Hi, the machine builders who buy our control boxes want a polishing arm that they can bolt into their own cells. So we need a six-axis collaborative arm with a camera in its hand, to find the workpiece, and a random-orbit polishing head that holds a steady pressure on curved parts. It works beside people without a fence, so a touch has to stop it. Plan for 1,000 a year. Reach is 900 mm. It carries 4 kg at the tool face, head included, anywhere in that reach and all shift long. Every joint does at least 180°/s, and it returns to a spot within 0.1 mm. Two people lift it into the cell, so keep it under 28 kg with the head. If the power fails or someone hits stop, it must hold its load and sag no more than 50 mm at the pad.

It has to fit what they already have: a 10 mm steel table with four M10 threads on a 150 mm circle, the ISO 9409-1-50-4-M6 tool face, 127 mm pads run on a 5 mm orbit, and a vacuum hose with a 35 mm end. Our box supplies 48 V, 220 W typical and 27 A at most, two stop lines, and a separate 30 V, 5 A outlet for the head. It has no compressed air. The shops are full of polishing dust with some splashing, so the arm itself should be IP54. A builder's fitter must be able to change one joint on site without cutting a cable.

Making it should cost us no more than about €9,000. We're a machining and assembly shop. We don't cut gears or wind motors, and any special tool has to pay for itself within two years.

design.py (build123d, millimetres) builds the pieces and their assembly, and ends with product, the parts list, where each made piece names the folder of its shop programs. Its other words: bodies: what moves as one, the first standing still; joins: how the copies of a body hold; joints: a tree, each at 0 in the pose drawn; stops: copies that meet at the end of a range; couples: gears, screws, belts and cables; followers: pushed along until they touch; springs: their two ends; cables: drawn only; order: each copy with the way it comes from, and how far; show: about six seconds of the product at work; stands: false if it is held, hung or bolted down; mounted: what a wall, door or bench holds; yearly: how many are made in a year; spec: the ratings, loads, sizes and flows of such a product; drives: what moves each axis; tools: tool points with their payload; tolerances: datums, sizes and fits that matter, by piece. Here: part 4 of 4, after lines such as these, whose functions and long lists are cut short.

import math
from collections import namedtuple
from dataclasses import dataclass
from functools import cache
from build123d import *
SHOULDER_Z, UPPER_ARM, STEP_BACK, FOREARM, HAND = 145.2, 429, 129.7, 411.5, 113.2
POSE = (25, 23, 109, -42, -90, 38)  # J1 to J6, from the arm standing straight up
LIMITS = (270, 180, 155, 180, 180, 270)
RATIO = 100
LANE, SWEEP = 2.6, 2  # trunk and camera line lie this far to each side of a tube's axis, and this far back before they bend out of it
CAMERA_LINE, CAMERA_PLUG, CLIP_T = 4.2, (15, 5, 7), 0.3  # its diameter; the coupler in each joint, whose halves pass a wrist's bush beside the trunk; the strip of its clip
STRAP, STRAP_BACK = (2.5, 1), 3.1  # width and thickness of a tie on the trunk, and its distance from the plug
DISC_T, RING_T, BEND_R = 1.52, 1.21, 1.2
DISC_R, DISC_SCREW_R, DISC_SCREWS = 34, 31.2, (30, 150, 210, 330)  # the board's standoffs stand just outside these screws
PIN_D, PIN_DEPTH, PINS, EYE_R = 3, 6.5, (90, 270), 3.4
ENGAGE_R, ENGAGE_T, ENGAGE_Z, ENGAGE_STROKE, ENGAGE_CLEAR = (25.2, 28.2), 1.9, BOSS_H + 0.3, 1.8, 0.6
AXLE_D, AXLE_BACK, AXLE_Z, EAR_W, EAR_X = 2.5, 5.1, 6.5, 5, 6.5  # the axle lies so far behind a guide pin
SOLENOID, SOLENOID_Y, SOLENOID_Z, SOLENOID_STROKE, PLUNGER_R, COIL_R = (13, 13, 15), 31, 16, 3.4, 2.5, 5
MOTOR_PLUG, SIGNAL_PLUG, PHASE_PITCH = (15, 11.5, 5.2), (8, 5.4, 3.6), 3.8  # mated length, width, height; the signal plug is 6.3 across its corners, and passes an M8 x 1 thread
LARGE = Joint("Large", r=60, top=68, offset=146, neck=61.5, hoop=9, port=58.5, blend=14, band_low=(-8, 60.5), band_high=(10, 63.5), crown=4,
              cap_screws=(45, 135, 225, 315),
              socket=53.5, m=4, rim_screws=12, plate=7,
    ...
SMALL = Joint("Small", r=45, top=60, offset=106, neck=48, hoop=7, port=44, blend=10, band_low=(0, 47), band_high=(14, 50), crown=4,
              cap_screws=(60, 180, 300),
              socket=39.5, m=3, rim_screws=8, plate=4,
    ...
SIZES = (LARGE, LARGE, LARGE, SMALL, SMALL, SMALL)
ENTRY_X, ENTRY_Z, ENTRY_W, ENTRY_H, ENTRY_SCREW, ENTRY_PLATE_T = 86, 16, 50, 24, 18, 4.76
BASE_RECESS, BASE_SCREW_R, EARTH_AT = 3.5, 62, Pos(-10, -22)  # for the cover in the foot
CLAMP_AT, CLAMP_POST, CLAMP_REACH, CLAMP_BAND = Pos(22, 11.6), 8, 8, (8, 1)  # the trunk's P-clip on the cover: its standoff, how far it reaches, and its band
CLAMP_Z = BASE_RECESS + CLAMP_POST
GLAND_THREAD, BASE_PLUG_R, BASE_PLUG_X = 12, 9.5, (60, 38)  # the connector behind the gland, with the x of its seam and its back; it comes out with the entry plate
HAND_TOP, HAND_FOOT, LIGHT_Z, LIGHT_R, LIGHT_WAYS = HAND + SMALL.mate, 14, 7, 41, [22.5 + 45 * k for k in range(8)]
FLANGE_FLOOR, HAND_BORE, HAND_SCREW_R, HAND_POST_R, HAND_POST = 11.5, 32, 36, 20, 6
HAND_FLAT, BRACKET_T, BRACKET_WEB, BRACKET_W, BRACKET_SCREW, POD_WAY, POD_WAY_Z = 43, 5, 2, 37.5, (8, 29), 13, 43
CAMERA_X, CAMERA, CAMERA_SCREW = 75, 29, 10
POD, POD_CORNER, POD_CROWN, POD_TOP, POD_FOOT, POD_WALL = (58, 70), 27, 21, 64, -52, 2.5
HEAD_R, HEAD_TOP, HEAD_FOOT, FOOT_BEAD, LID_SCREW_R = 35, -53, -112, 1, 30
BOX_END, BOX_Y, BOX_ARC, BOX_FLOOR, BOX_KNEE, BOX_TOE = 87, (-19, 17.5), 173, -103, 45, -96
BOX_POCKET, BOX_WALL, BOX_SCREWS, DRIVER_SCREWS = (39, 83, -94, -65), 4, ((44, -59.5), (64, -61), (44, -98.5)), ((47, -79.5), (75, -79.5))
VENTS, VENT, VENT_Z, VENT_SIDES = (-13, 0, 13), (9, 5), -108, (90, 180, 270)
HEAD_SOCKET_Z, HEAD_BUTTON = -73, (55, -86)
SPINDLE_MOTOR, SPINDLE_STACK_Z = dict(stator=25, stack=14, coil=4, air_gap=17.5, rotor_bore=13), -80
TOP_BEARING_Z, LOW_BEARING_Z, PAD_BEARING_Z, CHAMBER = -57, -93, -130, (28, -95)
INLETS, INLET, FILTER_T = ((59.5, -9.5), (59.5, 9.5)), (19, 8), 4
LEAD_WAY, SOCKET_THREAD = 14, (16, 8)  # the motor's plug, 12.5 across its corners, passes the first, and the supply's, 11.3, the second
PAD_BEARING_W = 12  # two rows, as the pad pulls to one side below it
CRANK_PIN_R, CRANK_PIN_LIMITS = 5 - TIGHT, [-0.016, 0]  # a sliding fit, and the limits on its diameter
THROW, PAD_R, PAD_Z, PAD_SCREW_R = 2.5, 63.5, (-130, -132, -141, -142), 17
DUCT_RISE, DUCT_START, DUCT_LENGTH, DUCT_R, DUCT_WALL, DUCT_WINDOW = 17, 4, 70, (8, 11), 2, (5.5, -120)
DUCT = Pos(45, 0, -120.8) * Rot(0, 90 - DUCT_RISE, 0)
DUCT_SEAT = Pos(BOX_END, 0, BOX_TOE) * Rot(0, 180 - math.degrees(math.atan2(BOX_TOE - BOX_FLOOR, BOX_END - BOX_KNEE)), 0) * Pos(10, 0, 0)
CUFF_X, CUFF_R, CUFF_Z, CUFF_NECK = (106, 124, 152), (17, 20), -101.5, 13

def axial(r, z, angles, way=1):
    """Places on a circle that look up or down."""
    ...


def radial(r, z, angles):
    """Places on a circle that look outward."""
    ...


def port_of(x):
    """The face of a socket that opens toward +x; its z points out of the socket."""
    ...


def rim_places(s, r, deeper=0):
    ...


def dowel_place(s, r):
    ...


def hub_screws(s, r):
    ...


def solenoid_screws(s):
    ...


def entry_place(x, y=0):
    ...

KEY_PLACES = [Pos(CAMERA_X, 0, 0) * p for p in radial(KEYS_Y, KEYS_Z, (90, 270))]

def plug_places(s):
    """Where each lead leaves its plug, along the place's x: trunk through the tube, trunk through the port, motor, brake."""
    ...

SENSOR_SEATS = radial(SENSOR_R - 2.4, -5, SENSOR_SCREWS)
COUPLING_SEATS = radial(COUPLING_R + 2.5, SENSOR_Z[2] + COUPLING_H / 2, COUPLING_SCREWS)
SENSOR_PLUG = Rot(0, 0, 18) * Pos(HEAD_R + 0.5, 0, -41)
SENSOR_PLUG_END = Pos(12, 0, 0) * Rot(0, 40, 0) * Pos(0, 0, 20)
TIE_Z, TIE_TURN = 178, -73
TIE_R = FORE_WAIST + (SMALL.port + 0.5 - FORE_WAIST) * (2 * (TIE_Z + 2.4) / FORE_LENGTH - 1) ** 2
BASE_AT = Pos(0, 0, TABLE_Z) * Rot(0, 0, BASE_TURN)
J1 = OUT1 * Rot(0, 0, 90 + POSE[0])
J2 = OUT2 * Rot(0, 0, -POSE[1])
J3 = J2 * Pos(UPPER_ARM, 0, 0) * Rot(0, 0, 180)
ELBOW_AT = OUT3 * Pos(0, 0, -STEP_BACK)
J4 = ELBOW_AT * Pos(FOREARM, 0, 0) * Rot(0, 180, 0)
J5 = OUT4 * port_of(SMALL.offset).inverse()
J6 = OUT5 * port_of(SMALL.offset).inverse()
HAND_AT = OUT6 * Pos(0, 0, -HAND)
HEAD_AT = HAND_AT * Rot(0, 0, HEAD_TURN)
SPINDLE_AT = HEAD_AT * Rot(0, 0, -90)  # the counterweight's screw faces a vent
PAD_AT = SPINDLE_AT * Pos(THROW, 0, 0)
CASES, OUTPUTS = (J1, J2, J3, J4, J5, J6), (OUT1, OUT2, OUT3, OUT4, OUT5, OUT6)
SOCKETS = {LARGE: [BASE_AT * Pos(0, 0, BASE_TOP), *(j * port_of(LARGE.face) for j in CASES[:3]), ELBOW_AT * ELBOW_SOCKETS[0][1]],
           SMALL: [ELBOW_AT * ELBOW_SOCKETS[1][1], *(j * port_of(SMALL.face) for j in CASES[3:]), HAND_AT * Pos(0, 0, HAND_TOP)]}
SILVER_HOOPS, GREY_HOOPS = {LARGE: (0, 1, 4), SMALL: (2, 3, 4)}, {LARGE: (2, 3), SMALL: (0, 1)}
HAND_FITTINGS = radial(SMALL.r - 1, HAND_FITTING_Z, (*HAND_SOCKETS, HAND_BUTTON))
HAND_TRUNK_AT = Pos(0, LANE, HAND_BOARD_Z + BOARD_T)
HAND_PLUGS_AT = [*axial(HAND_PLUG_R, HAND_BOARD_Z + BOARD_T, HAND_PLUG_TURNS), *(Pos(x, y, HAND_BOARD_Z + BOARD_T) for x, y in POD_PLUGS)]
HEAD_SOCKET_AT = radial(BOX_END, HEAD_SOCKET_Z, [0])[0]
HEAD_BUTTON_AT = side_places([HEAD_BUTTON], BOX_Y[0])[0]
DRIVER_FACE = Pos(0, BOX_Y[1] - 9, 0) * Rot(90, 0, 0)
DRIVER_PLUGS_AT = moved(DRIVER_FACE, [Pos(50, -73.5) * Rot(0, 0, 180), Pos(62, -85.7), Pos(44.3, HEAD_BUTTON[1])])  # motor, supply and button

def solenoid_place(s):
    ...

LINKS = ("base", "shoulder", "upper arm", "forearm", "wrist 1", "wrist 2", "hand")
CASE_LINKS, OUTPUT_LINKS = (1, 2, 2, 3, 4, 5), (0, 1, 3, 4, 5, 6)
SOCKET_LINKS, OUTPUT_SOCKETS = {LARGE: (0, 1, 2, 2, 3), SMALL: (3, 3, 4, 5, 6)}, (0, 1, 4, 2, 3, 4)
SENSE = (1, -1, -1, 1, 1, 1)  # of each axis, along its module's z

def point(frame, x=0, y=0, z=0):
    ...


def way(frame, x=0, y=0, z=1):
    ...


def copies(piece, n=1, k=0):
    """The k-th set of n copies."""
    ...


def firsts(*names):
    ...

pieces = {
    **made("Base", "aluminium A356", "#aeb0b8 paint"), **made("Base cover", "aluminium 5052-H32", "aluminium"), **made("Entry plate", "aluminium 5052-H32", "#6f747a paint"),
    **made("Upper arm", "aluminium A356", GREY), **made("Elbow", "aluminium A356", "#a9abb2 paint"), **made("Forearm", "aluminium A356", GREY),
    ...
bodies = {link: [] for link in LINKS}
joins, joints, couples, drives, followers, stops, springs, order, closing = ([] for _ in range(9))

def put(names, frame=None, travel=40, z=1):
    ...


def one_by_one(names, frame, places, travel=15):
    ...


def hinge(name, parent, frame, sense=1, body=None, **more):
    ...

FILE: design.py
def add_module(k):
    """Bodies, joins, joints and order of assembly of one joint module."""
    s, at, axis, case, output = SIZES[k], CASES[k], f"J{k + 1}", LINKS[CASE_LINKS[k]], LINKS[OUTPUT_LINKS[k]]

    def own(*names, n=1):
        return [copy for name in names for copy in copies(f"{s.name} {name}", n, k % 3)]

    def common(*names, n=1):
        return [copy for name in names for copy in copies(name, n, k)]

    sockets, plugs = (own(f"trunk {half}", n=2) + common(f"Phase {half}", f"Signal {half}") for half in ("socket", "plug"))
    readers, pins, coils, grubs = common("Encoder reader", n=3), common("Guide pin", n=2), common("Brake spring", n=2), common("Encoder screw", n=2)
    plates, linings, posts = own("friction plate", n=2), own("friction lining", n=2), common("Board standoff", n=4) + own("cap standoff", n=len(s.cap_screws))
    bushes, ties, coupler = own("cable bush", n=2), own("trunk tie", n=2), common("Camera line socket", "Camera line plug")
    board_screws, plate_screws = common("Board screw", n=2) + own("plate standoff", n=2), common("Plate screw", n=2)
    nuts = copies("Standoff nut", sum(len(DISC_SCREWS + size.cap_screws) for size in SIZES[:k + 1]))[-len(posts):]
    cap_screws = copies("Cap screw", sum(len(size.cap_screws) for size in SIZES[:k + 1]))[-len(s.cap_screws):]
    bodies[case] += [*own("housing", "band", "cap", "band seal", "cap seal", "reducer case", "motor carrier", "stator", "windings", "bearing outer", "wave washer", "brake disc", "drive board"),
                     *own("reducer screw", n=12), *common("Brake screw", "Board shim", n=4), *common("Solenoid screw", n=2), *posts, *nuts, *cap_screws,
                     *board_screws, *own("cable plate"), *plate_screws, *ties, *coupler,
                     *common("Lever axle", "Solenoid frame", "Solenoid coil", "Cable clip"), *pins, *coils, *sockets, *plugs, *readers]
    bodies[output] += own("output flange", "cable tube", "lip seal", "reducer output", "encoder hub", "output encoder", "tube bearing inner") + own("output screw", n=12) + bushes + grubs
    # A large clutch holds 230 N m at the joint without the gear's friction, 1.85 times the 124 of the arm stretched level with 4 kg, and 354 with it, under the 369
    # that the reducer bears for a moment. A wrist's holds 45. At each start the drive proves its brake with 85% of that, and won't run if the encoder shows slip.
    bodies[f"{axis} rotor"] = [*own("wave generator", "rotor", "rotor shaft", "bearing inner", "tube bearing outer", "ratchet spacer", "ratchet", "friction spring", "slip shim", "preload ring",
                                    "motor encoder"), *own("shaft screw", n=6), *plates, *linings]
    bodies.update({f"{axis} brake": common("Solenoid plunger"), f"{axis} lever": own("lever ring"), f"{axis} pawl": own("engaging ring")})

    # Plugs are held by their contacts and latches, and come out by hand
    joins.extend([[*own("stator", "motor carrier"), "glue"], [*own("rotor", "rotor shaft"), "glue"], [*own("bearing inner", "rotor shaft"), "press"],
                  [*own("tube bearing outer", "rotor shaft"), "press"], [*own("lip seal", "output flange"), "press"], *([*pair, "glue"] for pair in zip(linings, plates)),
                  [*own("cable tube", "output flange"), "glue"], [*own("motor encoder", "preload ring"), "glue"], [*own("output encoder", "encoder hub"), "glue"],
                  [*coupler, "press"], [coupler[0], *common("Cable clip"), "snap"], *([tie, *own("cable plate"), "tie"] for tie in ties),
                  [*own("band seal", "housing"), "glue"], [*own("cap seal", "band"), "glue"],
                  *([liner, seat, "glue"] for liner, seat in zip(bushes, own("encoder hub", "output flange"))),
                  [*common("Lever axle"), *own("brake disc"), "press"], *([pin, *own("motor carrier"), "press"] for pin in pins),
                  *([part, *own("drive board"), "solder"] for part in sockets + readers + common("Cable clip")), *([plug, socket, "press"] for plug, socket in zip(plugs, sockets))])

    axle, pusher = at * Pos(0, -s.axle, s.deck + AXLE_Z) * Rot(0, 90, 0), at * solenoid_place(s)[0]
    swing = math.degrees(SOLENOID_STROKE / (s.axle + SOLENOID_Y + s.brake))
    joints.extend([hinge(axis, LINKS[k], at, SENSE[k], LINKS[k + 1], range=[-LIMITS[k] - POSE[k], LIMITS[k] - POSE[k]]), hinge(f"{axis} rotor", case, at),
                   {**hinge(f"{axis} brake", case, pusher, range=[0, SOLENOID_STROKE]), "type": "slide"}, hinge(f"{axis} lever", case, axle, range=[0, round(swing, 1)]),
                   {**hinge(f"{axis} pawl", case, at * Pos(0, 0, s.deck + ENGAGE_Z), range=[0, ENGAGE_STROKE]), "type": "slide"}])
    couples.append({"follows": f"{axis} rotor", "drive": axis, "ratio": RATIO * SENSE[k] * (1 if output == LINKS[k] else -1), "between": own("wave generator", "reducer output"), "unit": True})
    followers.extend([{"joint": f"{axis} lever", "between": own("lever ring") + common("Solenoid plunger"), "toward": 1},
                      {"joint": f"{axis} pawl", "between": own("engaging ring", "lever ring"), "toward": 1}])
    stops.extend({"joint": f"{axis} brake", "at": end, "between": common("Solenoid plunger", "Solenoid frame")} for end in (0, SOLENOID_STROKE))
    springs.extend({"copy": coil, "from": [case, point(at * p, z=DISC_T)], "to": [f"{axis} pawl", point(at * p, z=ENGAGE_Z)]} for coil, p in zip(coils, axial(s.guide, s.deck, PINS)))
    # Large: the reducer's lasting 140 N m, and a peak of 2.4 N m x 100 x 65% from the motor. Small: 0.5 N m x 100 x 65%, and the reducer's peak.
    rating = dict(rated=140, peak=156, speed=180) if s is LARGE else dict(rated=32, peak=54, speed=225)
    drives.append({"joint": axis, "by": own("stator", "rotor"), "brake": True, **rating})

    # The stator is bonded into the carrier first, with its leads in the notch. A mandrel through the hollow shaft then guides the carrier over the magnets.
    order.extend([
        {"group": f"{axis} carrier", "steps": [put(own("motor carrier")), put(own("stator", "windings"), at, 80, -1)]},
        {"group": f"{axis} shaft", "steps": [put(own("rotor shaft")), put(own("rotor"), at, 70), put(own("bearing inner", "bearing outer"), at),
                                             put(own("tube bearing inner", "tube bearing outer"), at)]},
        {"group": f"{axis} output", "steps": [put(own("output flange")), put(own("lip seal"), at), put(own("cable tube"), at), put(bushes[1:], at, 15, -1),
                                              press_dowel(s, OUTPUT_SOCKETS[k], *own("output flange"))]},
        {"group": f"{axis} hub", "steps": [put(own("encoder hub")), put(own("output encoder"), at), put(bushes[:1], at)]},
        {"group": f"{axis} coupler", "steps": [put(coupler[:1]), put(coupler[1:], at * port_of(0), 10, -1)]},
        {"group": f"{axis} disc", "steps": [put(own("brake disc")), put(posts, at), put(nuts, at, 15, -1)]},
        *({"group": f"{axis} {side} plate", "steps": [put([plate]), put([lining], at, 10, z)]} for side, z, plate, lining in zip(("lower", "upper"), (1, -1), plates, linings)),
        {"group": f"{axis} board", "steps": [put(own("drive board")), put(sockets + common("Cable clip"), at, 10), put(readers, at, 10, -1)]},
        {"group": axis, "steps": [
            put(own("reducer case", "reducer output", "wave generator")), put([f"@{axis} shaft"], at), put(own("wave washer"), at), put([f"@{axis} carrier"], at, 100),
            put(own("housing"), at, 120), put(own("reducer screw", n=12), at, 40, -1),
            put(pins, at), put([f"@{axis} disc"], at, 70), put(common("Brake screw", n=4), at, 60), put(coils, at, 60), put(own("engaging ring"), at, 60),
            *(put([name], at, 60) for name in (*own("ratchet spacer"), f"@{axis} lower plate", *own("ratchet"), f"@{axis} upper plate", *own("friction spring", "slip shim", "preload ring"))),
            put(own("shaft screw", n=6), at, 90),
            put(own("lever ring"), at, 60), put(common("Lever axle"), axle, 18, -1), put(common("Solenoid frame", "Solenoid coil", "Solenoid plunger"), at),
            put(common("Solenoid screw", n=2), at * solenoid_screws(s)[0], 15), put([f"@{axis} output"], at, 130, -1), put(own("output screw", n=12), at, 20, -1),
            put([f"@{axis} hub"], at), *one_by_one(grubs, at, hub_screws(s, 0), s.r), put(own("motor encoder"), at),
            put(common("Board shim", n=4), at), put([f"@{axis} board"], at), put(board_screws, at)]}])
    closing.extend([*({"put": [plug], "path": [[pull * v for v in way(at * p, 1, 0, 0)], [60 * v for v in way(at)]]} for plug, p, pull in zip(plugs, plug_places(s), (7, 7, 6.5, 4))),
                    put([f"@{axis} coupler"], at), put(own("cable plate"), at), put(plate_screws, at), {"put": ties, "in_place": "tied"},
                    *(put(own(name), at, 80) for name in ("band seal", "band", "cap seal", "cap")), put(cap_screws, at, 20)])


def press_dowel(s, n, spigot):
    """The dowel of the spigot that goes into a socket."""
    pin = copies(f"{s.name} rim dowel", 1, n)
    bodies[LINKS[SOCKET_LINKS[s][n]]] += pin
    joins.append([*pin, spigot, "press"])
    return put(pin, SOCKETS[s][n] * dowel_place(s, 0)[0], 15)


def fasten(s, n):
    """Screws and hoop of one socket."""
    at, silver, screws = SOCKETS[s][n], n in SILVER_HOOPS[s], copies(f"{s.name} rim screw", s.rim_screws, n)
    cover = copies(f"{s.name} {'joint' if silver else 'link'} hoop", 1, (SILVER_HOOPS if silver else GREY_HOOPS)[s].index(n))
    owner = f"{s.name} housing-{n}" if 0 < n < 4 else {(LARGE, 0): "Base-1", (SMALL, 4): "Hand body-1"}.get((s, n), "Elbow-1")
    bodies[LINKS[SOCKET_LINKS[s][n]]] += screws + cover
    joins.append([*cover, owner, "press"])  # the hoop is stretched on
    return [*one_by_one(screws, at, rim_places(s, 0)), {"put": cover, "in_place": "opened"}]


for number in range(6):
    add_module(number)

HAND_BOARD_SOCKETS, HAND_BOARD_PLUGS = ([f"Small trunk {half}-7", *copies(f"Signal {half}", 13)[6:]] for half in ("socket", "plug"))
DRIVER_SOCKETS, DRIVER_PLUGS = ([f"Phase {half}-7", f"Small trunk {half}-8", f"Signal {half}-14"] for half in ("socket", "plug"))
HAND_PLATE_POSTS, HAND_PLATE_SCREWS, HAND_TIE = copies("Board standoff", 2, 12), copies("Plate screw", 2, 6), "Small trunk tie-7"
SENSOR = firsts("Force sensor", "Sensor boot", "Tool coupling", "Sensor plug")
bodies["upper arm"] += firsts("Upper arm")
bodies["forearm"] += firsts("Elbow", "Forearm", "Cable tie")
bodies["hand"] += [*firsts("Hand body", "Hand cable bush", "Light ring", "Tool flange", "Hand board", "Tool plug", "Button nut", "Camera bracket", "Camera", "Pod hood", "Pod cup", "Camera window",
                           "Sensor adapter", "Tool pin", "Head lid", "Head body", "Head cover", "Head driver", "Head socket", "Head plug ring", "Head plug", "Head stator",
                           "Head windings", "Top bearing outer", "Hand cable plate", "Low bearing outer", "Shroud", "Pad brake", "Dust duct", "Hose cuff"),
                   *SENSOR, *HAND_BOARD_SOCKETS, *HAND_BOARD_PLUGS, *DRIVER_SOCKETS, *DRIVER_PLUGS, *HAND_PLATE_POSTS, *HAND_PLATE_SCREWS, HAND_TIE,
                   *(copy for name, n in {"Flange screw": 6, "Hand standoff": 3, "Hand board screw": 1, "Air filter": 2, "Tool socket": 3, "Button": 3, "Bracket screw": 2, "Camera screw": 4,
                                          "Hood standoff": 2, "Cup standoff": 2, "Pod screw": 2, "Key switch": 2, "Tool screw": 4, "Sensor screw": 7,
                                          "Lid screw": 4, "Cover screw": 5, "Shroud screw": 4, "Duct screw": 2, "Light pipe": 8, "Dust cap": 2}.items() for copy in copies(name, n))]
bodies["spindle"] = firsts("Eccentric shaft", "Head rotor", "Top bearing inner", "Low bearing inner", "Counterweight", "Weight screw", "Trim weight", "Trim pin",
                           "Head wave washer", "Head fan", "Pad bearing inner", "Crank washer", "Crank screw")
bodies["pad"] = firsts("Pad hub", "Pad bearing outer", "Pad plate", "Pad foam", "Abrasive disc") + copies("Pad screw", 4)
joints += [hinge("spindle", "hand", HEAD_AT * Pos(0, 0, LOW_BEARING_Z)), hinge("pad", "spindle", PAD_AT * Pos(0, 0, PAD_BEARING_Z))]
drives.append({"joint": "spindle", "by": firsts("Head stator", "Head rotor"), "rated": 0.11, "peak": 0.4, "speed": 60000})
joins += [*([*firsts(a, b), how] for a, b, how in (
    ("Cable tie", "Forearm", "tie"), ("Hand cable bush", "Hand body", "glue"), ("Light ring", "Tool flange", "glue"),
    ("Trim weight", "Eccentric shaft", "glue"), ("Trim pin", "Eccentric shaft", "press"), ("Head fan", "Eccentric shaft", "glue"),
    ("Camera window", "Pod cup", "glue"), ("Tool plug", "Tool socket", "press"),
    ("Head stator", "Head body", "glue"), ("Head rotor", "Eccentric shaft", "glue"), ("Top bearing outer", "Head lid", "press"), ("Low bearing outer", "Head body", "press"),
    ("Pad bearing outer", "Pad hub", "press"), ("Abrasive disc", "Pad foam", "glue"), ("Dust duct", "Shroud", "glue"),
    ("Hose cuff", "Dust duct", "press"), ("Pad brake", "Shroud", "press"), ("Base plug", "Base socket", "press"))),
    *([pipe, "Tool flange-1", "glue"] for pipe in copies("Light pipe", 8)), *([*pair, "press"] for pair in zip(copies("Dust cap", 2), copies("Tool socket", 3)[1:])),
    *([socket, "Head driver-1", "solder"] for socket in DRIVER_SOCKETS), *([*pair, "press"] for pair in zip(DRIVER_PLUGS, DRIVER_SOCKETS)),
    *([keys, "Pod hood-1", "glue"] for keys in copies("Key switch", 2)), [HAND_TIE, "Hand cable plate-1", "tie"], *([mat, "Head body-1", "press"] for mat in copies("Air filter", 2)),
    *([socket, "Hand board-1", "solder"] for socket in HAND_BOARD_SOCKETS), *([plug, socket, "press"] for plug, socket in zip(HAND_BOARD_PLUGS, HAND_BOARD_SOCKETS))]

ENTRY_AT, COVER_AT = BASE_AT * entry_place(0), HEAD_AT * Rot(-90, 0, 0)
order += [
    {"group": "flange", "steps": [put(firsts("Tool flange")), put(copies("Hand standoff", 3), HAND_AT), *one_by_one(copies("Light pipe", 8), HAND_AT, radial(0, 0, LIGHT_WAYS), 20),
                                  put(firsts("Light ring"), HAND_AT), put(firsts("Hand board"), HAND_AT),
                                  put(HAND_BOARD_SOCKETS, HAND_AT), put(firsts("Hand board screw") + HAND_PLATE_POSTS, HAND_AT)]},
    {"group": "hood", "steps": [put(firsts("Pod hood")), put(["Button-2"], HAND_AT), put(firsts("Button nut"), HAND_AT, 60, -1),
                                *one_by_one(copies("Key switch", 2), HAND_AT, KEY_PLACES), put(copies("Hood standoff", 2), HAND_AT, 50, -1)]},
    # Each socket and button goes in plug first, and is plugged into the board through the hand's open top. The last trunk and the camera's lead then hang out of it.
    {"group": "hand", "steps": [
        put(firsts("Hand body")), *one_by_one([*copies("Tool socket", 3), "Button-1"], HAND_AT, HAND_FITTINGS), put(["@flange"], HAND_AT, 40, -1), put(copies("Flange screw", 6), HAND_AT, 30, -1),
        put(firsts("Camera bracket", "Hand cable bush"), HAND_AT * port_of(0)), put(copies("Bracket screw", 2), HAND_AT * port_of(0)), put(firsts("Camera"), HAND_AT, 20, -1), put(copies("Camera screw", 4), HAND_AT),
        put(["@hood"], HAND_AT, 60), put(copies("Cup standoff", 2), HAND_AT, 70, -1), put(firsts("Pod cup"), HAND_AT, 70, -1),
        put([*copies("Pod screw", 2), "Camera window-1"], HAND_AT, 20, -1),
        put(HAND_BOARD_PLUGS, HAND_AT, 50), put(firsts("Hand cable plate"), HAND_AT), put(HAND_PLATE_SCREWS, HAND_AT), {"put": [HAND_TIE], "in_place": "tied"}]},
    {"group": "spindle", "steps": [put(firsts("Eccentric shaft")), put(firsts("Head rotor"), HEAD_AT),
                                   put(firsts("Trim pin"), HEAD_AT), put(firsts("Trim weight"), HEAD_AT)]},
    {"group": "lid", "steps": [put(firsts("Head lid")), put(firsts("Top bearing inner", "Top bearing outer"), HEAD_AT, 20, -1)]},
    {"group": "pad hub", "steps": [put(firsts("Pad hub")), put(firsts("Pad bearing inner", "Pad bearing outer"), HEAD_AT, 30, -1)]},
    {"group": "shroud", "steps": [put(firsts("Shroud")), put(firsts("Dust duct"), HEAD_AT * DUCT, 15)]},
    # The motor's plug is passed through the lead way before the stator is lowered; socket and button go in plug first.
    {"group": "open head", "steps": [
        put(firsts("Head body")), put(firsts("Low bearing inner", "Low bearing outer"), HEAD_AT, 50), put(firsts("Head stator", "Head windings"), HEAD_AT), put(firsts("Head wave washer"), HEAD_AT, 50),
        put(["@spindle"], HEAD_AT, 85), put(["@lid"], HEAD_AT), put(copies("Lid screw", 4), HEAD_AT), put(firsts("Head fan"), HEAD_AT, 40, -1),
        put(firsts("Counterweight"), HEAD_AT, 30, -1), put(firsts("Weight screw"), SPINDLE_AT * port_of(0)), put(["@shroud"], HEAD_AT, 40, -1),
        put(copies("Shroud screw", 4), HEAD_AT, 30, -1), put(copies("Duct screw", 2), HEAD_AT * DUCT_SEAT), put(firsts("Pad brake"), HEAD_AT, 10, -1),
        *(put(names, HEAD_AT, 30, -1) for names in (["@pad hub"], firsts("Crank washer"), firsts("Crank screw"), firsts("Pad plate", "Pad foam"), copies("Pad screw", 4), firsts("Abrasive disc"))),
        put(firsts("Hose cuff"), HEAD_AT * DUCT),
        put(firsts("Head socket"), HEAD_AT * HEAD_SOCKET_AT, 15), put(["Button-3"], HEAD_AT * HEAD_BUTTON_AT)]},
    # Their three leads now hang 50 mm out of the pocket. They are plugged into the driver beside it, and fold in as the cover goes on.
    {"group": "driver", "steps": [put(firsts("Head driver")), put(DRIVER_SOCKETS, COVER_AT, 20, -1), put(firsts("Head cover"), COVER_AT), put(copies("Cover screw", 5)[3:], COVER_AT),
                                  *one_by_one(DRIVER_PLUGS, HEAD_AT, [*(at * port_of(0) for at in DRIVER_PLUGS_AT[:2]), DRIVER_FACE])]},
    {"group": "head", "steps": [put(["@open head"]), put(["@driver"], COVER_AT), put(copies("Cover screw", 3), COVER_AT), put(copies("Air filter", 2), HEAD_AT, 8, -1)]},
    {"group": "entry", "steps": [put(firsts("Entry plate")), put(firsts("Cable gland"), ENTRY_AT), put(firsts("Base socket"), ENTRY_AT, 15, -1), put(firsts("Base plug"), ENTRY_AT, 15, -1)]},
    {"group": "cover", "steps": [put(firsts("Base cover")), put(firsts("Earth screw"), BASE_AT, 9, -1), put(firsts("Earth tag"), BASE_AT), put(firsts("Earth nut"), BASE_AT),
                                 put(firsts("Clamp standoff"), BASE_AT), put(firsts("Clamp screw"), BASE_AT, 9, -1)]},
    *({"group": name.lower(), "steps": [put(firsts(name)), *(press_dowel(s, n, *firsts(name)) for n in ends)]} for name, s, ends in (("Upper arm", LARGE, (2, 3)), ("Forearm", SMALL, (0, 1)))),
    # The base plug's leads are laid in before the cover. As each joint is put on, its length of trunk is drawn through the tube first, and then its length of camera line.
    put(firsts("Base")), put(["@entry"], ENTRY_AT, 60), put(copies("Entry screw", 2), ENTRY_AT),
    put(["@cover"], BASE_AT, 9, -1), put(copies("Base cover screw", 4), BASE_AT, 9, -1), put(firsts("Trunk clamp"), BASE_AT, 70), put(firsts("Clamp nut"), BASE_AT, 70),
    put(copies("Base bolt", 4), BASE_AT, 80),
    put(["@J1"], J1), *fasten(LARGE, 0), put(["@J2"], J2), *fasten(LARGE, 1), put(["@upper arm"], SOCKETS[LARGE][2]), *fasten(LARGE, 2),
    put(["@J3"], SOCKETS[LARGE][2]), *fasten(LARGE, 3), put(firsts("Elbow"), J3, 40, -1), *fasten(LARGE, 4), put(["@forearm"], SOCKETS[SMALL][0]), *fasten(SMALL, 0),
    put(["@J4"], SOCKETS[SMALL][0]), *fasten(SMALL, 1), put(["@J5"], J4, 40, -1), *fasten(SMALL, 2), put(["@J6"], J5, 40, -1), *fasten(SMALL, 3),
    put(["@hand"], J6, 30, -1), *fasten(SMALL, 4), *closing,
    *(put(names, HEAD_AT, 25, -1) for names in (firsts("Sensor adapter"), firsts("Tool pin"), copies("Tool screw", 4), SENSOR)), *one_by_one(copies("Sensor screw", 4), HEAD_AT, SENSOR_SEATS),
    put(["@head"], HEAD_AT, 9, -1), *one_by_one(copies("Sensor screw", 7)[4:], HEAD_AT, COUPLING_SEATS, 20),
    put(firsts("Head plug ring", "Head plug"), HEAD_AT * HEAD_SOCKET_AT), *one_by_one(firsts("Tool plug") + copies("Dust cap", 2), HAND_AT, HAND_FITTINGS, 10),
    {"put": firsts("Cable tie"), "in_place": "tied"},
]


def via(body, frame, at, heading):
    return [body, point(frame, *at), way(frame, *heading)]


def backward(run):
    return [[body, at, [-v for v in heading]] for body, at, heading in run[::-1]]


def board_ends(s, lane):
    """The y and z at which a cable lies over the board, and the x of its points there: on the tube's side and on the port's, each from its plug outward."""
    if lane > 0:
        return LANE, s.trunk_z, (s.ties[0] - STRAP_BACK, s.ties[0]), (s.ties[1] - STRAP_BACK, s.brow)
    return s.camera_y, s.board_top + CLIP_T + CAMERA_PLUG[2] / 2, (s.brow - CAMERA_PLUG[0],), (s.brow,)


def tube_run(k, lane):
    """From the output flange up the cable tube, and over onto the board."""
    s, at, case = SIZES[k], CASES[k], LINKS[CASE_LINKS[k]]
    (y, high, ends, _), side = board_ends(s, lane), -math.copysign(1, lane)
    return [via(LINKS[OUTPUT_LINKS[k]], OUTPUTS[k], (0, lane if k in (0, 2, 5) else -lane, s.mate), (0, 0, 1)), via(case, at, (-side * SWEEP, lane, high - s.bend), (0, 0, 1)),
            *(via(case, at, (x, y, high), (side, 0, 0)) for x in ends[::-1])]


def port_run(k, lane):
    """From the board down past the motor, and out through the port."""
    s, at, case = SIZES[k], CASES[k], LINKS[CASE_LINKS[k]]
    y, high, _, ends = board_ends(s, lane)
    return [*(via(case, at, (x, y, high), (1, 0, 0)) for x in ends), via(case, at, (s.brow + s.bend, lane, high - s.bend), (0, 0, -1)),
            via(case, at, (s.drop, lane, s.bend), (0, 0, -1)), via(case, at, (s.drop + s.bend, lane, 0), (1, 0, 0))]


def harness(lane):
    """The seven runs from the base's plug through the joints into the hand."""
    clamped = [via("base", BASE_AT * CLAMP_AT, (side * CLAMP_BAND[0] / 2, -CLAMP_REACH, CLAMP_Z + CLAMP_BAND[1] + LARGE.trunk / 2), (-1, 0, 0)) for side in (1, -1)]
    entry = [via("base", BASE_AT, (BASE_PLUG_X[1], lane, ENTRY_Z), (-1, 0, 0)), *(clamped if lane > 0 else [via("base", BASE_AT, (30, lane, ENTRY_Z), (-1, 0, 0))]),
             via("base", BASE_AT, (0, lane, ENTRY_Z + (18 if lane > 0 else 30)), (0, 0, 1))]
    elbow = [via("forearm", ELBOW_AT, (0, lane, 35), (0, 0, -1)), via("forearm", ELBOW_AT, (35, lane, 0), (1, 0, 0))]
    return [entry + tube_run(0, lane), port_run(0, lane) + tube_run(1, lane), port_run(1, lane) + backward(port_run(2, lane)),
            backward(tube_run(2, lane)) + elbow + backward(port_run(3, lane)), *(backward(port_run(k + 1, lane) + tube_run(k, lane)) for k in (3, 4)), backward(tube_run(5, lane))]


def joint_leads(k):
    s, case = SIZES[k], LINKS[CASE_LINKS[k]]
    at, low, high, turn = CASES[k] * Rot(0, 0, s.lead_out), s.stack_z + s.stack + 2.5, s.board_top + MOTOR_PLUG[2] / 2, 7.5
    y, z = SOLENOID_Y + s.brake, s.board_top + SIGNAL_PLUG[2] / 2
    return [*(cable(s.wire, "red", [via(case, at, (s.stator - 2.2, n * s.wire, low), (1, 0, 0)), via(case, at, (s.carrier + 2.5, n * s.wire, low + turn), (0, 0, 1)),
                                    via(case, at, (s.carrier + 2.5, n * s.wire, high - turn), (0, 0, 1)), via(case, at, (s.carrier - 5, n * PHASE_PITCH, high), (-1, 0, 0))]) for n in (-1, 0, 1)),
            *(cable(1, "blue", [via(case, CASES[k], (x, y - COIL_R + 0.2, z), (0, -1, 0)), via(case, CASES[k], (x, plug_places(s)[3].position.Y, z), (0, -1, 0))]) for x in (-1.5, 1.5))]


def hand_leads():
    pod = POD_WAY_Z - 3
    leads = [[via("hand", HAND_AT * plug, (0, 0, SIGNAL_PLUG[0]), (0, 0, 1)), via("hand", HAND_AT * fitting, (0, 0, -9), (0, 0, 1))] for plug, fitting in zip(HAND_PLUGS_AT, HAND_FITTINGS)]
    for plug, y, end in zip(HAND_PLUGS_AT[-3:], (1.5, -1.5, 0), (*(key * Pos(0, 0, -5) for key in KEY_PLACES), Pos(CAMERA_X, 0, POD_TOP - 9))):
        leads.append([via("hand", HAND_AT * plug, (0, 0, SIGNAL_PLUG[0]), (0, 0, 1)), via("hand", HAND_AT, (HAND_BORE + 4, y, pod), (1, 0, 0)),
                      via("hand", HAND_AT, (HAND_FLAT + 8, y, pod), (1, 0, 0)), via("hand", HAND_AT * end, (0, 0, 0), (0, -y, 0.4))])
    return [cable(1.4, "grey", run) for run in leads]


def head_leads():
    x, z = SPINDLE_MOTOR["stator"] + 4, SPINDLE_STACK_Z + SPINDLE_MOTOR["stack"] + 2.5
    motor_at, supply_at, button_at = (HEAD_AT * at for at in DRIVER_PLUGS_AT)
    phases = [[*(via("hand", HEAD_AT, *step) for step in (((x - 6.2, n, z), (1, 0, 0)), ((x, n, z - 5), (0, 0, -1)), ((x + 5, n, z - 10), (1, 0, 0)), ((BOX_POCKET[0] - 1, n, z - 10), (1, 0, 0)))),
               via("hand", motor_at, (0, n, MOTOR_PLUG[2] / 2), (-1, 0, 0))] for n in (-1.6, 0, 1.6)]
    supply = [[via("hand", HEAD_AT, (BOX_END - SOCKET_THREAD[1], 0, HEAD_SOCKET_Z + n), (-1, 0, 0)), via("hand", supply_at, (0, n, SMALL.plug[2] / 2), (-1, 0, 0))] for n in (-2.4, -0.8, 0.8, 2.4)]
    button = [[via("hand", HEAD_AT, (HEAD_BUTTON[0], BOX_Y[0] + 9, HEAD_BUTTON[1] + n), (0, 1, 0)), via("hand", button_at, (0, n, SIGNAL_PLUG[0]), (0, 0, -1))] for n in (-1.5, 1.5)]
    return [cable(1.6, "red", run) for run in phases + supply + button]


def cable(d, colour, run):
    return {"d": d, "finish": f"{colour} rubber", "through": run}


def draped(start, points):
    """A free cable that runs smoothly through (body, x, y, z)."""
    spots = [Vector(start[1]), *(Vector(p[1:]) for p in points)]
    steps = [(b - a).normalized() for a, b in zip(spots, spots[1:])]
    return [start, *([p[0], list(p[1:]), [round(v, 3) for v in (a + b).normalized()]] for p, a, b in zip(points, steps, steps[1:] + steps[-1:]))]


def along_forearm(*spots):
    """Points by radius, angle and distance from the elbow."""
    return [("forearm", *point(SOCKETS[SMALL][0] * Rot(0, 0, angle), r, 0, z)) for r, angle, z in spots]


# The outside cables are dressed for polishing with the pad down, and have to be dressed anew for whole turns of the wrist.
YELLOW_CABLE = [("hand", -187, -405, 102), ("hand", -125, -385, 127), ("forearm", -70, -360, 175), ("forearm", -42, -330, 250), ("forearm", -52, -295, 335), ("forearm", -74, -262, 415),
                ("forearm", -84, -240, 495), ("forearm", -77, -222, 541), ("forearm", -54, -196, 559), ("forearm", -28, -160, 523), ("upper arm", -7, -110, 435),
                ("upper arm", 2, -35, 325), ("shoulder", 37, 65, 205), ("base", 82, 90, 95), ("base", 122, 105, 20), ("base", 175, 120, 14)]
SENSOR_CABLE = [("hand", -301, -410, 163), ("wrist 1", -254, -420, 190), ("forearm", -203, -442, 227), ("forearm", -178, -445, 258), ("forearm", -172, -432, 292),
                *along_forearm((51, -165, 276), (49, -140, 265), (47, -115, 252), (44, -80, 215), (TIE_R + 3.1, TIE_TURN - 3, TIE_Z), (43, -80, 125), (45, -100, 70), (50, -135, 20)),
                ("forearm", -53, -212, 529), ("forearm", -13, -170, 528), ("upper arm", -25, -112, 512), ("upper arm", -61, -70, 480), ("upper arm", -99, -20, 410),
                ("upper arm", -105, 60, 295), ("shoulder", -39, 112, 184), ("base", 70, 108, 55), ("base", 125, 118, 16), ("base", 175, 135, 14)]
TOOL_CABLE = [("hand", -368, -354, 188), ("hand", -376, -352, 160), ("hand", -360, -378, 153), ("hand", -303, -401, 164), ("wrist 1", -251, -413, 188), ("forearm", -198, -436, 224),
              ("forearm", -174, -438, 257), ("forearm", -175, -425, 294),
              *along_forearm((50, -160, 281), (48, -135, 270), (46, -108, 256), (43, -72, 217), (TIE_R + 2.2, TIE_TURN + 4.4, TIE_Z), (42, -72, 124), (44, -93, 67), (49, -130, 15)),
              ("forearm", -55, -208, 535), ("forearm", -17, -170, 535), ("upper arm", -28, -112, 519), ("upper arm", -62, -66, 487), ("upper arm", -94, -14, 413),
              ("upper arm", -98, 63, 299), ("shoulder", -33, 115, 189), ("base", 72, 115, 56), ("base", 123, 125, 15), ("base", 172, 142, 13)]
BASE_CABLE = [("base", 142, 72, 20), ("base", 152, 30, 15), ("base", 140, -35, 15)]

# Supply rails, all fused in the control box, which alone has mains:
#   48 V, 4.6 A typical; the controller keeps the sum under the box's 27 A: base cable, base plug, then the trunk from board to board. The box's braking
#     resistor stays on this rail at a stop, and each board has a suppressor. PTFE wires of 2 x 2.5 mm2 and 35 A plugs lead to J3; the wrist, which takes 13 A with
#     all three joints at rated torque and full speed and 21 A at their peaks, has 2 x 1.5 mm2, plugs for 16 A and 25 A peak, and a slow 15 A fuse on each board.
#     Polymer capacitors at each bridge, 400 uF large and 94 uF small, keep the 20 kHz ripple to 0.6 and 1 V at peak current; the box charges them through a resistor
#   Stop lines A and B, 48 V 0.5 A: from the two contacts of the box's safety relay, in the trunk on either side of the CAN FD pair, with ground between them and 48 V
#   12 V 1 A, for gate drivers and brake: made on each drive board from stop line A alone, and let through by a switch that stop line B holds on
#   3.3 V 0.25 A, for controller, bus, current amplifiers and encoder readers: made from 48 V by a step-down converter on each board
#   24 V 1.5 A: made on the hand board, whose breaker stops it when the tool sockets draw 1.8 A in all; 5 V 0.6 A: the camera, on a screened USB line in seven lengths from the base plug, coupled in each joint
#   30 V 5 A: the polishing head, by the yellow cable; 24 V 0.1 A: the force sensor, by the black cable
# The stop button has the drives brake the arm; after 0.5 s the relay opens both stop lines and the 30 V. Either line takes the 12 V from gates and solenoids,
# whatever the controllers do and whatever the motors feed back, and the brakes fall in. They catch at speed only when the power fails.
# Each controller reads both lines, and the 12 V before and behind line B's switch. All four must be dead at every stop. Before each start it shuts the converter
# and the switch in turn, through two transistors that can only turn them off, and sees the 12 V fall; if one channel fails, the box won't close its relay again.
# Each joint motor (20 A peak large, 9 A small) hangs on its board's bridge by three red leads and the phase plug, and the three encoder readers sit on the board.
# A braked joint cannot gain a turn, so the board and the control box both keep its count of turns in memory, and compare them at power-up.
# Each brake solenoid hangs on the board's brake output by two blue leads: 0.92 A for 0.1 s pulls it in, one joint after the other, and 0.26 A, chopped, holds it.
# The head's motor, button and socket are plugged into its own driver. Buttons, keys and tool sockets reach the hand board by the grey leads.
# Every trunk is clamped at both ends, ahead of its plugs: in the base's P-clip, or by a tie on a cable plate. Between them its fine-stranded cores lie loose in a
# braided sleeve, and wind round each other: 270 degrees in J6's 135 mm stretch them by 0.1%.
# The camera line twists as far, and has no jacket either: its micro-coaxial cores, each with its own screen, lie loose in such a sleeve
cables = [
    cable(9, "black", draped(via("base", BASE_AT, (ENTRY_X - 9, 0, ENTRY_Z), (1, 0, 0)), [("base", *point(BASE_AT, x, 0, ENTRY_Z)) for x in (ENTRY_X + 41, ENTRY_X + 50)] + BASE_CABLE)),
    cable(2.5, "green", [via("base", BASE_AT, (BASE_PLUG_X[1], 0, ENTRY_Z - 4.5), (-1, 0, 0)), via("base", BASE_AT * EARTH_AT, (9.5, 0, BASE_RECESS + 2.05), (-1, 0, 0))]),
    *(cable(SIZES[k].trunk, "black", run) for k, run in enumerate(harness(LANE)[:6])),
    cable(SMALL.trunk, "black", harness(LANE)[6] + [via("hand", HAND_AT * HAND_TRUNK_AT, (0, 0, SMALL.plug[0]), (0, 0, -1))]),
    *(cable(CAMERA_LINE, "violet", run) for run in harness(-LANE)[:6]),
    cable(CAMERA_LINE, "violet", [*harness(-LANE)[6], via("hand", HAND_AT, (0, -LANE, POD_WAY_Z + 1 + SMALL.bend), (0, 0, -1)),
                                  *(via("hand", HAND_AT, (x, -LANE, POD_WAY_Z + 1), (1, 0, 0)) for x in (SMALL.bend, CAMERA_X - 21)), via("hand", HAND_AT, (CAMERA_X, 0, HAND_FOOT + 9), (0, 0, -1))]),
    *(lead for k in range(6) for lead in joint_leads(k)), *hand_leads(), *head_leads(),
    cable(6.5, "#e6cf2e", draped(via("hand", HEAD_AT * HEAD_SOCKET_AT, (0, 0, 56), (0, 0, 1)), YELLOW_CABLE)),
    cable(6, "black", draped(via("hand", HEAD_AT * SENSOR_PLUG * SENSOR_PLUG_END, (0, 0, 0), (0, 0, 1)), SENSOR_CABLE)),
    cable(4, "black", draped(via("hand", HAND_AT * HAND_FITTINGS[0], (0, 0, 28), (0, 0, 1)), TOOL_CABLE)),
]


def stroke(swing, out, up, turns, seconds, **wrist):
    a, b = math.radians(POSE[1]), math.radians(POSE[1] + POSE[2])
    x, z = UPPER_ARM * math.sin(a) + FOREARM * math.sin(b) + out, UPPER_ARM * math.cos(a) + FOREARM * math.cos(b) + up
    bend = math.acos((x * x + z * z - UPPER_ARM ** 2 - FOREARM ** 2) / (2 * UPPER_ARM * FOREARM))
    j2 = math.degrees(math.atan2(x, z) - math.atan2(FOREARM * math.sin(bend), UPPER_ARM + FOREARM * math.cos(bend))) - POSE[1]
    j3 = math.degrees(bend) - POSE[2]
    return {"move": {"J1": swing, "J2": round(j2, 1), "J3": round(j3, 1), "J4": round(-j2 - j3, 1), "J5": 0, "J6": 0, "spindle": 360 * turns, "pad": -330 * turns, **wrist}, "seconds": seconds}


product = {
    "name": "Collaborative arm with polishing head",
    "yearly": 1000,
    "pieces": pieces, "bodies": bodies, "joins": joins, "joints": joints, "couples": couples, "followers": followers, "stops": stops, "springs": springs,
    "drives": drives, "cables": cables, "order": order,
    "tools": [{"on": "Tool flange-1", "at": point(HAND_AT), "payload_kg": 4}],
    "show": [stroke(0, 0, -6, 1, 0.5), stroke(35, 0, -6, 4, 1.2, J6=-35), stroke(35, 70, -6, 5, 0.5, J6=-35), stroke(-15, 70, -6, 9, 1.4, J6=15),
             stroke(-15, 60, 260, 11, 1.1, J5=40, J6=30), stroke(20, 60, 260, 13, 1.1, J5=-35, J6=-30), stroke(0, 0, 0, 15, 1.2)],
    "tolerances": {"Eccentric shaft": {"features": [{"at": [THROW + CRANK_PIN_R, 0, PAD_BEARING_Z + PAD_BEARING_W / 2], "size": CRANK_PIN_LIMITS}]}},
    "stands": False, "mounted": ["Base-1", *copies("Base bolt", 4)],
    "spec": {"grams": 22200 + 1200 + 350,  # arm, polishing head and force sensor
             "volts": 48, "watts": 220, "mates": [["Tool flange-1", "PCD 50"]],
             # An extractor draws about 0.2 bar of vacuum, through the pad's holes and the shroud
             "flows": [{"of": "air", "bar": 0, "in": point(HEAD_AT * DUCT, z=2 * DUCT_START), "out": point(HEAD_AT, CUFF_X[2] - 3, 0, CUFF_Z), "bore": 10},
                       {"of": "air", "bar": 0, "in": point(HEAD_AT, *INLETS[0], BOX_POCKET[2] + 2), "out": point(HEAD_AT, 3 - HEAD_R, 0, VENT_Z), "bore": 2}]},
}
